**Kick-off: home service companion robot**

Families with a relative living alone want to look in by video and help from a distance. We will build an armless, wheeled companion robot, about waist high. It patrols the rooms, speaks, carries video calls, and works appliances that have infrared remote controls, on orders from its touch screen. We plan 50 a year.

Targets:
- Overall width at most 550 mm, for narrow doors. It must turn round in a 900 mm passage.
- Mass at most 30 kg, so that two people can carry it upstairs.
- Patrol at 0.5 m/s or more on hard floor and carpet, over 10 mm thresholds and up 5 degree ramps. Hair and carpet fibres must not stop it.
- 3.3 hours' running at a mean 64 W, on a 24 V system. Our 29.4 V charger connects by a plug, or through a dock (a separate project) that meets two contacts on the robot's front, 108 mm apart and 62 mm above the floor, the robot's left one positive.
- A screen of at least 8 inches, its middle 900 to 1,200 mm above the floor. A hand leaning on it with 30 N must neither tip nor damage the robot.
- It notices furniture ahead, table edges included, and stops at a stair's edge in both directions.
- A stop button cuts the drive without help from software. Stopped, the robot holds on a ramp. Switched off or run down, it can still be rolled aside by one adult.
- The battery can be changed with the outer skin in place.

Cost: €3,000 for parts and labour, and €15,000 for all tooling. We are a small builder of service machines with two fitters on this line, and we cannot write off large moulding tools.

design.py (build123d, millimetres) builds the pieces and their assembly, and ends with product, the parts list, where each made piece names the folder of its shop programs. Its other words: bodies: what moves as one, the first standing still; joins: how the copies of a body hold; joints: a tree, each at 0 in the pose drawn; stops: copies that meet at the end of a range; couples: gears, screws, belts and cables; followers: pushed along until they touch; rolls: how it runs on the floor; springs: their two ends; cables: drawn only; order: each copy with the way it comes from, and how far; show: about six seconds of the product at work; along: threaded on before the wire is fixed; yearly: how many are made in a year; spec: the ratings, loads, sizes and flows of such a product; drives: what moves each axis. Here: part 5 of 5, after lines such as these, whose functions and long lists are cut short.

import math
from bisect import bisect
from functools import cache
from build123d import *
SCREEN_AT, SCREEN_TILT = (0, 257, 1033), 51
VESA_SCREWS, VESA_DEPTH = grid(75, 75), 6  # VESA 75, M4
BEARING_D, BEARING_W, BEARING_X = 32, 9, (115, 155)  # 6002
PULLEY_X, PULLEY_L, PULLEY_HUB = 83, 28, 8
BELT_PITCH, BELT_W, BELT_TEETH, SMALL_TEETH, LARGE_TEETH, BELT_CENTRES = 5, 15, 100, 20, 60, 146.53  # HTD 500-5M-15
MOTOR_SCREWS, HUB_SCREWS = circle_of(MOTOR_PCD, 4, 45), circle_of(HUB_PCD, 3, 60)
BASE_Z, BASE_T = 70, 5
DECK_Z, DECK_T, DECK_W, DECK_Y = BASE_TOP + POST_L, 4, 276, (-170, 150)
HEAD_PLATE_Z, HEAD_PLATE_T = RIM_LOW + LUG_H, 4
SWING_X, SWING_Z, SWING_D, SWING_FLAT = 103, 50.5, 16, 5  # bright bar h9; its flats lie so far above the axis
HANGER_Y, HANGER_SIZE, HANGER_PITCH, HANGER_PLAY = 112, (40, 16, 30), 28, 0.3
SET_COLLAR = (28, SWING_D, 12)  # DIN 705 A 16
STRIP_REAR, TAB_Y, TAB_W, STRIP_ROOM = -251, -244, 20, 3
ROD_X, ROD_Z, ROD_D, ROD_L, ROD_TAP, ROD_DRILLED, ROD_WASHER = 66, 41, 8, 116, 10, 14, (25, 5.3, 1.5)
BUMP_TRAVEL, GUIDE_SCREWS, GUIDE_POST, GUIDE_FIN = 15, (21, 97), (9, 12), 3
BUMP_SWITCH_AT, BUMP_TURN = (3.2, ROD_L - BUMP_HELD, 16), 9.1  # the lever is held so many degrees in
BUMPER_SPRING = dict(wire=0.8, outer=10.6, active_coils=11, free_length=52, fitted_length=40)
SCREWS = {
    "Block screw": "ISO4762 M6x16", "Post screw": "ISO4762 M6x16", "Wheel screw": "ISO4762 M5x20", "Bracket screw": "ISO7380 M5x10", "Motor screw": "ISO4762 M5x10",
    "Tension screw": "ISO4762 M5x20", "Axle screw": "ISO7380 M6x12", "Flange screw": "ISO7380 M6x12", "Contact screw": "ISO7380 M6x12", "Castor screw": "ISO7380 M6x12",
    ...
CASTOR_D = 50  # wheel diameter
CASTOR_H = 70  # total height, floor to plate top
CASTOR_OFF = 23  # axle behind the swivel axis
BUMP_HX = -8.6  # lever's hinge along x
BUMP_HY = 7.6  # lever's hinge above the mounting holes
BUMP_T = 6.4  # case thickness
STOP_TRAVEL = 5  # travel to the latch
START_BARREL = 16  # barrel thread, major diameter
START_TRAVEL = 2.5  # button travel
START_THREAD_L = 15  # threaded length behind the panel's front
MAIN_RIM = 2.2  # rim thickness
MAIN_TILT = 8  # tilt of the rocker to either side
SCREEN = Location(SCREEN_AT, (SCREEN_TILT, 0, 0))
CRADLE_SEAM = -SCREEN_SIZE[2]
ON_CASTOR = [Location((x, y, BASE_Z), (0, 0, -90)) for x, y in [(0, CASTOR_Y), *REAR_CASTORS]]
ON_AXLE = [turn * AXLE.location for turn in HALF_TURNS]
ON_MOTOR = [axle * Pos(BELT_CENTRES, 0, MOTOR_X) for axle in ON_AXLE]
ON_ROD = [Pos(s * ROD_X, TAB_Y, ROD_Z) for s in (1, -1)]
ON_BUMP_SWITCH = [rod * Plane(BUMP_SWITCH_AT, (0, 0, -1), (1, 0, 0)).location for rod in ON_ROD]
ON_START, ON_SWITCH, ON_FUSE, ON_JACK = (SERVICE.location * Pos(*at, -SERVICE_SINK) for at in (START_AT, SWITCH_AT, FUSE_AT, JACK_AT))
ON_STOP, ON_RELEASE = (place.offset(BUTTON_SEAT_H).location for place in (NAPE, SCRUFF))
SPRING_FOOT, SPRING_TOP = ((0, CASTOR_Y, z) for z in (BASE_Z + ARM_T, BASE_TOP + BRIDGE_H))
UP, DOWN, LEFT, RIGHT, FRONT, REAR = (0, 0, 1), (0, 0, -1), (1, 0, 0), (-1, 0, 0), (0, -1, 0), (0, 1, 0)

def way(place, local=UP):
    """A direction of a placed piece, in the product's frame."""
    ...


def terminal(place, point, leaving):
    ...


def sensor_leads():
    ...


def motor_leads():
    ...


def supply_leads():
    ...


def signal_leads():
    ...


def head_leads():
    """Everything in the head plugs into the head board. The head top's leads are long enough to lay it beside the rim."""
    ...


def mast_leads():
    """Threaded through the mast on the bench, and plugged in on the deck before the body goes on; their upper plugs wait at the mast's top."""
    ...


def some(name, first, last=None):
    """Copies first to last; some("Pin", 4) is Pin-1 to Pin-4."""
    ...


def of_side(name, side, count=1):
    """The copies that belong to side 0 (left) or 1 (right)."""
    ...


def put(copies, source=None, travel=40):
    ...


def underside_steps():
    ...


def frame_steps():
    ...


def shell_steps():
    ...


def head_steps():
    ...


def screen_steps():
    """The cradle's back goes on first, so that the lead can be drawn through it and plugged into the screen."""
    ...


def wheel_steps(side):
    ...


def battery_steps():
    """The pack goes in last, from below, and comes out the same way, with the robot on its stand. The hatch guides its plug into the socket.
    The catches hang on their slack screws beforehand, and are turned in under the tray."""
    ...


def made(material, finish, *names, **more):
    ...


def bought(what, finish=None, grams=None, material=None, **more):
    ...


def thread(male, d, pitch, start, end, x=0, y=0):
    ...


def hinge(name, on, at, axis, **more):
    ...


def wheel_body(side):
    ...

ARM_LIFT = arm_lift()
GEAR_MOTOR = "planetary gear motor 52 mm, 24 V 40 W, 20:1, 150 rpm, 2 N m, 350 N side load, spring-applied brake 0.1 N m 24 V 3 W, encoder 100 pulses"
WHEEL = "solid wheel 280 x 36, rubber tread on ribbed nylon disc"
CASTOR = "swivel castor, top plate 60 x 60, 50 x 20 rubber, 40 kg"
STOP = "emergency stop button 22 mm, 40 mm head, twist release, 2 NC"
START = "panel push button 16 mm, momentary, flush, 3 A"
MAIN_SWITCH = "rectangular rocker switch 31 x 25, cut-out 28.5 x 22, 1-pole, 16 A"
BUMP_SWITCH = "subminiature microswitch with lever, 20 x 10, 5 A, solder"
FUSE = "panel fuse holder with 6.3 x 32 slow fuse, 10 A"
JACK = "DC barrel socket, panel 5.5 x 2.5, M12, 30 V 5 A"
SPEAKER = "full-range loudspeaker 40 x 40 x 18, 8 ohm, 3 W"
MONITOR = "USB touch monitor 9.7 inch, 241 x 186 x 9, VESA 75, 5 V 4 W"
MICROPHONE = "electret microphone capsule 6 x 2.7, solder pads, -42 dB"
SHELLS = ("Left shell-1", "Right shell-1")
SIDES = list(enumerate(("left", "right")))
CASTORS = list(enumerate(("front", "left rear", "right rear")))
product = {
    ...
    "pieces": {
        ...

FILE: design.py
        **made("FR4", "green plastic", "Power board", "Driver board", "Controller board", "Head board"),
        **{name: bought(size, "brass" if name == "Contact screw" else None) for name, size in SCREWS.items()},
        "Bracket nut": bought("CLINCH M5"),
        "Tension nut": bought("CLINCH M5"),
        "Base nut": bought("CLINCH M6"),
        "Arm nut": bought("CLINCH M6"),
        "Strap nut": bought("CLINCH M4"),
        "Foot nut": bought("CLINCH M5"),
        "Standoff": bought("STANDOFF M3x10"),
        "Rebound post": bought("STANDOFF M6x16"),
        "Switch nut": bought("ISO4032 M2"),
        "Contact insert": bought("INSERT M6x8"),
        "Shell insert": bought("INSERT M5x8"),
        "Cradle insert": bought("INSERT M4x5"),
        "Shell washer": bought("ISO7089 M5"),
        "Rear castor washer": bought("ISO7089 M5"),
        "Contact washer": bought("ISO7089 M6", "brass"),
        "Dowel": bought("ISO2338 4x10"),
        "Bearing inner ring": bought("BEARING 6002"),
        "Bearing outer ring": bought("BEARING 6002"),
        "Set collar": bought("set collar DIN 705 A 16, 28 x 12, zinc steel", "zinc steel", 37, "mild steel", threads=[
            {"male": False, "d": 6, "pitch": 1, "from": [SWING_D / 2, 0, SET_COLLAR[2] / 2], "to": [SET_COLLAR[0] / 2, 0, SET_COLLAR[2] / 2]}]),
        "Rod washer": bought("large or penny washer M5, 25 x 1.5, zinc steel", "zinc steel", 5.5, "zinc steel"),
        "Rebound washer": bought("large or penny washer ISO7093 M6, 18 x 1.6, zinc steel", "zinc steel", 2.8, "mild steel"),
        "Rebound pad": bought("EPDM rubber washer M6, 18 x 4", "black rubber", 1.1, "rubber"),
        "Cable clip": bought("nylon P-clip 6 mm, 10 wide, M4, black", "black plastic", 0.65, "pa6", flexible=True),
        "Circlip": bought("bore circlip DIN 472 32 x 1.2, groove 33.7 x 1.3", "blackened steel", 2.2, "spring steel", flexible=True),
        "Key": bought("parallel key DIN6885 A 5 x 5 x 20, steel C45", "steel", 3.7, "steel C45"),
        "End washer": bought("large or penny washer M6, 25 x 1.5, zinc steel", "zinc steel", 5.4, "zinc steel"),
        "Gear motor": bought(GEAR_MOTOR, "zinc steel", 1020, "steel", threads=[thread(False, 5, 0.8, 0, -8, x, y) for x, y in MOTOR_SCREWS]),
        "Motor shaft": bought(GEAR_MOTOR, "steel", 35, "steel C45"),
        **{f"{size} pulley": bought(f"timing pulley HTD 5M, {teeth} teeth, 15 mm belt, bore {bore}", "aluminium", grams, "aluminium 6061", threads=[
            {"male": False, "d": d, "pitch": pitch, "from": [x * start, y * start, PULLEY_HUB / 2], "to": [x * end, y * end, PULLEY_HUB / 2]} for x, y in ((1, 0), (0, 1))])
           for size, teeth, bore, grams, d, pitch, start, end in (("Large", LARGE_TEETH, "15, keyway", 398, 6, 1, 7.5, 25), ("Small", SMALL_TEETH, "12", 37, 4, 0.7, 6, 11.5))},
        "Belt": bought("timing belt round-tooth 5 mm, 15 wide, endless, 500 long, 100 teeth", "black rubber", 26, "rubber", flexible=True),
        "Wheel": bought(WHEEL, "dark grey plastic", 310, "PA6"),
        "Tyre": bought(WHEEL, "black rubber", 580, "rubber"),
        "Castor plate": bought(CASTOR, "zinc steel", 86, "zinc steel"),
        "Castor fork": bought(CASTOR, "zinc steel", 93, "zinc steel"),
        "Castor roller": bought(CASTOR, "grey plastic", 33, "rubber"),
        "Battery": bought("sealed lead battery 12 V 12 Ah, 151 x 98 x 95", "dark grey plastic", 3750),
        "Pack fuse": bought("covered blade fuse holder with fuse, 32 V 15 A, 6.3 mm tabs", "black plastic", 9),
        "Pack plug": bought("blind-mate drawer connector, plug, 2 poles, 30 A, shrouded, 6.3 mm tabs", "black plastic", 14),
        "Pack socket": bought("blind-mate drawer connector, floating socket, 2 poles, 30 A, 6.3 mm tabs", "black plastic", 14),
        "Screen": bought(MONITOR, "#1b2228 gloss plastic", 330, threads=[thread(False, 4, 0.7, CRADLE_SEAM, CRADLE_SEAM + VESA_DEPTH, x, y) for x, y in VESA_SCREWS]),
        "Screen panel": bought(MONITOR, "#dfe4f4 gloss plastic", 140, "glass"),
        "Computer": bought("Pico-ITX single-board computer with heat sink, 5 V 10 W", "green plastic", 160),
        "Radio": bought("USB Wi-Fi module with aerial, 5 V 1 W", "black plastic", 22),
        "Speaker frame": bought(SPEAKER, "zinc steel", 27, "zinc steel"),
        "Speaker magnet": bought(SPEAKER, "black ferrite", 16, "hard ferrite"),
        "Speaker cone": bought(SPEAKER, "black paper", 0.8, "paper", flexible=True),
        "Speaker terminals": bought(SPEAKER, "tin", 0.38, "tinned brass on fibre board"),
        "Neck camera": bought("USB board camera 32 x 32 with M8 lens, 5 V 0.6 W", "black plastic", 14),
        "Eye camera": bought("USB barrel camera 14 x 22, 5 V 0.5 W", "black plastic", 6),
        "Lens glass": bought("cover glass 19 x 1, smoked, clear to infrared", "#14141a plastic", 0.7, "glass"),
        "Microphone can": bought(MICROPHONE, "aluminium", 0.16, "aluminium"),
        "Microphone cloth": bought(MICROPHONE, "black", 0.001, "polyester cloth"),
        "Microphone board": bought(MICROPHONE, "green", 0.084, "glass epoxy board"),
        "Microphone terminals": bought(MICROPHONE, "tin", 0.004, "tinned copper"),
        "Range sensor": bought("ultrasonic range sensor 10 x 18, 5 V", "black plastic", 6),
        "Neck ranger": bought("time-of-flight range sensor 8 x 10, 60 degree field, 2 m, 5 V", "black plastic", 1),
        "Cliff sensor": bought("infrared distance sensor 12 x 20, 0.3 m, 5 V", "black plastic", 5),
        "Docking receiver": bought("infrared receiver 38 kHz 10 x 12, 5 V", "black plastic", 1),
        "Bump switch": bought(BUMP_SWITCH, "black plastic", 1.3, "pbt"),
        "Bump terminals": bought(BUMP_SWITCH, "silver-plated", 0.28, "brass"),
        "Bump lever": bought(BUMP_SWITCH, "stainless steel", 0.15, "stainless steel 301"),
        "Stop button": bought(STOP, "yellow plastic", 14, "pa6", threads=[thread(True, 22, 1.5, -13, -0.5)]),
        "Stop head": bought(STOP, "red plastic", 14, "pa6"),
        "Stop nut": bought(STOP, "grey plastic", 4, "pa6", threads=[thread(False, 22, 1.5, -8, -2)]),
        "Stop contacts": bought(STOP, "grey plastic", 28, "pa6"),
        **dict.fromkeys(("Start switch", "Release switch"), bought(START, "stainless steel", 13.7, "stainless steel 304", threads=[thread(True, START_BARREL, 1, 0, -START_THREAD_L)])),
        **dict.fromkeys(("Start button", "Release button"), bought(START, "stainless steel", 2.3, "stainless steel 304")),
        **dict.fromkeys(("Start nut", "Release nut"), bought(START, "nickel", 2.4, "nickel brass", threads=[thread(False, START_BARREL, 1, -2, -5)])),
        "Main switch": bought(MAIN_SWITCH, "black plastic", 9.4, "pa66"),
        "Main rocker": bought(MAIN_SWITCH, "black plastic", 3.1, "pa66"),
        "Fuse holder": bought(FUSE, "black plastic", 12, threads=[thread(True, 15, 1, -14, 0)]),
        "Fuse nut": bought(FUSE, "black plastic", 1, threads=[thread(False, 15, 1, 0, 4)]),
        "Charging socket": bought(JACK, "black plastic", 2, "pa6, glass-filled", threads=[thread(True, 12, 1, -14, 0)]),
        "Socket terminals": bought(JACK, "nickel", 0.55, "brass, nickel-plated"),
        "Socket nut": bought(JACK, "nickel", 2.1, "brass, nickel-plated", threads=[thread(False, 12, 1, -6.3, -2)]),
        **{f"{name} bushing": bought(f"nylon snap bushing for a 20 mm hole, bore 17, {panel} mm panel", "black plastic", 0.9, "PA6", flexible=True)
           for name, panel in (("Base", BASE_T), ("Deck", DECK_T), ("Head", HEAD_PLATE_T))},
        "Mast grommet": bought("soft grommet, bore 15, for a 20 mm hole in a 2 mm wall", "black rubber", 1, "rubber", flexible=True),
        "Post grommet": bought("soft grommet, bore 11, for a 14 mm hole in a 2 mm wall", "black rubber", 0.7, "rubber", flexible=True),
        "Lift buffer": bought("FOOT 12x3"),
    },
    "bodies": {
        "chassis": ["Base plate-1"],
        **{f"{name} wheel": wheel_body(side) for side, name in SIDES},
        **{f"{name} motor": of_side("Motor shaft", side) + of_side("Small pulley", side) + of_side("Small set screw", side, 2) for side, name in SIDES},
        "castor arm": [
            "Castor shaft-1", "Castor arm-1", "Castor plate-1", "Spring pilot-1", "Castor spring-1", *(f"Rebound {part}-1" for part in ("post", "screw", "washer", "pad")),
            *(copy for name, count in (("Arm screw", 2), ("Set collar", 2), ("Collar screw", 2), ("Castor screw", 4), ("Arm nut", 4)) for copy in some(name, count))],
        **{f"{name} swivel": of_side("Castor fork", k) for k, name in CASTORS},
        **{f"{name} roller": of_side("Castor roller", k) for k, name in CASTORS},
        "bumper": ["Foot strip-1", *some("Bumper rod", 2), *some("Strip screw", 2), *some("Rod washer", 2), *some("Rod screw", 2)],
        **{f"{name} lever": of_side("Bump lever", side) for side, name in SIDES},
        "stop": ["Stop head-1"],
        "start": ["Start button-1"],
        "release": ["Release button-1"],
        "rocker": ["Main rocker-1"],
    },
    "joins": [
        # Nuts, standoffs and the rebound post are self-clinching: the sheet flows into an undercut that isn't drawn
        *[[copy, "Base plate-1", "press"] for copy in some("Base nut", 4) + some("Dowel", 4)],
        *[[copy, f"Motor bracket-{side + 1}", "press"] for side, _ in SIDES for copy in of_side("Bracket nut", side, 4) + of_side("Tension nut", side)],
        *[[copy, "Castor arm-1", "press"] for copy in some("Arm nut", 4) + ["Rebound post-1"]],
        *[[copy, "Battery tray-1", "press"] for copy in some("Strap nut", 4)],
        *[[copy, f"Axle-{side + 1}", "press"] for side, _ in SIDES for copy in of_side("Bearing inner ring", side, 2)],
        *[[copy, "Deck-1", "press"] for copy in some("Standoff", 16)],
        *[[copy, "Head plate-1", "press"] for copy in some("Standoff", 17, 20) + some("Foot nut", 4)],
        *[[copy, "Panel frame-1", "press"] for copy in some("Contact insert", 2)],  # knurled, and melted in with their leads already soldered on
        *[[copy, piece, "press"] for piece, copies in (
            ("Panel frame-1", some("Shell insert", 2)), ("Seam strap-1", some("Shell insert", 3, 4)), ("Cradle back-1", some("Cradle insert", 2))) for copy in copies],
        ["Spring pilot-1", "Castor arm-1", "glue"],
        ["Spring pilot-2", "Spring bridge-1", "glue"],
        ["Screen post-1", "Post foot-1", "weld"],
        *[["Mast-1", copy, "weld"] for copy in some("Mast flange", 2)],  # TIG fillets
        [*SHELLS, "glue"],  # cemented, filled and painted over; a formed body needs this seam
        *[[copy, shell, "glue"] for shell in SHELLS for copy in ("Panel frame-1", "Service plate-1", "Seam strap-1", "Speaker mount-1", "Lens bezel-1", "Neck collar-1")],
        *[[f"Cover ring-{side + 1}", SHELLS[side], "glue"] for side, _ in SIDES],
        *[[copy, f"{piece}-{side + 1}", join] for side, _ in SIDES for copy in of_side("Cover clip", side, 3) for piece, join in (("Wheel cover", "glue"), ("Cover ring", "snap"))],
        *[[copy, "Sensor bar-1", "glue"] for copy in some("Range sensor", 2) + some("Docking receiver", 2)],
        *[[f"{sensor} sensor-{before + k}", f"{bracket} bracket-{k}", "glue"] for sensor, before, bracket in (("Range", 2, "Sensor"), ("Cliff", 0, "Cliff"), ("Cliff", 4, "Well")) for k in range(1, 5)],
        *[[copy, "Head top-1", "glue"] for copy in ("Head panel-1", "Microphone can-1", "Left eye bezel-1", "Right eye bezel-1")],
        *[[f"{piece}-{side + 1}", f"{name.title()} eye bezel-1", "glue"] for side, name in SIDES for piece in ("Eye dome", "Eye camera")],
        ["Head bowl-1", "Head rim-1", "glue"],
        ["Lens glass-1", "Lens bezel-1", "glue"],
        ["Neck ranger-1", "Lens bezel-1", "glue"],
        ["Stop seat-1", "Head bowl-1", "glue"],
        ["Release seat-1", "Head bowl-1", "glue"],
        ["Radio-1", "Head rim-1", "glue"],
        *[[copy, "Battery strap-1", "glue"] for copy in some("Battery pad", 4) + ["Pack fuse-1"]],
        ["Lift buffer-1", "Base plate-1", "glue"],
        *[[copy, f"{panel}-1", "snap"] for name, panel, count in (("Base", "Base plate", 3), ("Deck", "Deck", 5), ("Head", "Head plate", 1)) for copy in some(f"{name} bushing", count)],
        ["Mast grommet-1", "Mast-1", "snap"],
        ["Post grommet-1", "Screen post-1", "snap"],
        ["Main switch-1", "Service plate-1", "snap"],
    ],

    "joints": [
        *[hinge(f"{name} wheel", "chassis", (ON_AXLE[side] * Pos(0, 0, BEARING_X[1])).position, LEFT) for side, name in SIDES],
        *[hinge(f"{name} motor", "chassis", ON_MOTOR[side].position, LEFT) for side, name in SIDES],
        # The front roller rises 16; the foot of a 5 degree ramp asks 14, and a threshold 10
        hinge("castor arm", "chassis", (SWING_X, HANGER_Y, SWING_Z), REAR, range=[0, ARM_LIFT]),
        *[hinge(f"{name} swivel", "chassis" if k else "castor arm", ON_CASTOR[k].position, UP) for k, name in CASTORS],
        *[hinge(f"{name} roller", f"{name} swivel", ON_CASTOR[k].position + (0, CASTOR_OFF, CASTOR_D / 2 - CASTOR_H), LEFT) for k, name in CASTORS],
        {"name": "bumper", "type": "slide", "on": "chassis", "moves": "bumper", "at": [0, TAB_Y, ROD_Z], "axis": list(REAR), "range": [0, BUMP_TRAVEL]},
        *[hinge(f"{name} lever", "chassis", *terminal(ON_BUMP_SWITCH[side], (BUMP_HX, BUMP_HY, BUMP_T / 2), DOWN), range=[-BUMP_TURN, 1]) for side, name in SIDES],
        *[{"name": name, "type": "slide", "on": "chassis", "moves": name, "at": list(at.position), "axis": list(way(at, DOWN)), "range": [0, travel]}
          for name, at, travel in (("stop", ON_STOP, STOP_TRAVEL), ("start", ON_START, START_TRAVEL), ("release", ON_RELEASE, START_TRAVEL))],
        hinge("rocker", "chassis", *terminal(ON_SWITCH, (0, 0, MAIN_RIM / 2), REAR), range=[0, 2 * MAIN_TILT]),
    ],
    "stops": [
        {"joint": "castor arm", "at": 0, "between": ["Rebound pad-1", "Spring bridge-1"]},
        {"joint": "castor arm", "at": ARM_LIFT, "between": ["Castor arm-1", "Lift buffer-1"]},
        {"joint": "bumper", "at": 0, "between": ["Rod washer-1", "Bumper guide-1"]},
        {"joint": "bumper", "at": BUMP_TRAVEL, "between": ["Foot strip-1", "Bumper guide-1"]},
    ],
    "couples": [{"follows": f"{name} motor", "drive": f"{name} wheel", "between": [f"Small pulley-{side + 1}", f"Large pulley-{side + 1}"], "belt": f"Belt-{side + 1}"} for side, name in SIDES],
    "followers": [{"joint": f"{name} lever", "between": [f"Bump lever-{side + 1}", f"Rod washer-{side + 1}"], "toward": -1} for side, name in SIDES],
    "springs": [
        {"copy": "Castor spring-1", "from": ["castor arm", list(SPRING_FOOT)], "to": ["chassis", list(SPRING_TOP)]},
        *[{"copy": f"Bumper spring-{side + 1}", "from": ["bumper", list(ON_ROD[side].position)], "to": ["chassis", list(ON_ROD[side].position + (0, BUMPER_SPRING["fitted_length"], 0))]} for side, _ in SIDES],
    ],
    # 2 N m at 2.3 A, times the belt's 3 and 0.95, is 5.7 N m; the controller's limit of 3.85 A gives 10; 50 rpm is 0.73 m/s
    # The controller cruises at 0.56 m/s and reverses at 0.3 at the most; at a cliff or a bump it brakes with the motors at once, and no harder than the brakes do
    # Without current each brake holds 6 N m at its wheel: with 35 ms of delay the robot stops in 124 from 0.73 m/s, in 77 from 0.56, and in 33 in reverse
    "drives": [{"joint": f"{name} wheel", "by": [f"Gear motor-{side + 1}", f"Motor shaft-{side + 1}"], "rated": 5.7, "peak": 10, "speed": 300, "brake": True} for side, name in SIDES],
    "rolls": {"along": list(FRONT), "wheels": [[f"{name} wheel", f"Tyre-{side + 1}"] for side, name in SIDES] + [[f"{name} roller", f"Castor roller-{k + 1}"] for k, name in CASTORS]},
    # Rails
    #   24 V battery, 9 A peak: two 12 V 12 Ah with a 15 A fuse between them, the pack's plug, the 10 A rear fuse, the main switch, and a cut-off at 21.4 V (on again at 23.9); 1.25 mm2 wire
    #   24 V drives, 7.7 A peak: through a relay that the start button pulls in, and that holds itself through the stop button's first contact;
    #     then through a transistor, which is on only while the second contact is closed, the controller holds GO high, no charger is plugged in and the release button is out
    #   24 V start, stop and release circuits: a 0.5 A fuse each, on the power board
    #   24 V brakes, 0.25 A: through the stop button's second contact while the drives are on, or straight from the battery while the release button is held
    #   5 V, 4.1 A peak: the power board's 5 A converter. Computer, screen, cameras and radio take 3.3 A on three pairs of pins;
    #     the controller has a 1.5 A fuse, and left sensors, right sensors, encoders and head board a 0.35 A resettable fuse each
    #   29.4 V three-stage charging, 2 A: rear socket or the two contact screws (the left one is plus), each through a diode, and a 3 A fuse straight to the battery
    # Loads
    #   each wheel motor: a DRV8245 bridge and a current shunt on the driver board; its brake: the same plug and red four-core lead
    #   each encoder: controller, grey four-core lead
    #   7 rangers, 8 cliff sensors, 2 docking receivers: controller, grey three-core leads; 2 bump switches, which open at a bump: controller, red and black leads
    #   start button: power board, yellow leads; stop and release buttons: yellow leads to the head board, and a six-core lead in the mast to the power board
    #   the controller reads battery, relay, stop button, drives, charger and dock through the power board's nine-core lead
    #   loudspeaker: the controller's amplifier, red and black leads; neck camera: computer, USB lead; computer to controller: RS-232
    #   screen, eye cameras and radio: through the head board to the computer, USB leads in the mast; microphone and infrared emitters: head board, four-core lead in the mast
    # Leads end in crimped plugs, push-on sleeves or a ring lug, which aren't drawn
    "cables": [*supply_leads(), *motor_leads(), *sensor_leads(), *signal_leads(), *head_leads(), *mast_leads()],
    "order": [
        put("Base plate-1"), put(some("Base nut", 4) + some("Dowel", 4) + some("Base bushing", 3), UP), put(some("Deck post", 4), UP, 130), put(some("Post screw", 4), DOWN),
        *underside_steps(), *frame_steps(), *shell_steps(), *head_steps(), *screen_steps(), *wheel_steps(0), *wheel_steps(1), *battery_steps(),
    ],
    "show": [
        {"move": {"rocker": 2 * MAIN_TILT}, "seconds": 0.3},
        {"move": {"start": START_TRAVEL}, "seconds": 0.2},
        {"move": {"start": 0}, "seconds": 0.2},
        {"move": {"roll": 740}, "seconds": 1.8},
        {"move": {"roll": 795}, "seconds": 0.6},
        {"move": {"roll": 800, "bumper": 5}, "seconds": 0.2},
        {"move": {"bumper": 0, "roll": 720, **{f"{name} swivel": 180 for _, name in CASTORS}}, "seconds": 0.7},
        {"move": {"roll": -80}, "seconds": 2.7},
        {"move": {"roll": 0, **{f"{name} swivel": 360 for _, name in CASTORS}}, "seconds": 0.7},
    ],
    "spec": {
        "size": [496, 600, 1111], "grams": 25000, "volts": 24, "watts": 64, "run_hours": 3.3,
        "loads": [{"on": "Screen-1", "newtons": 30, "way": list(way(SCREEN, DOWN)), "at": list(SCREEN_AT)}],  # a hand that leans on the screen
    },
}
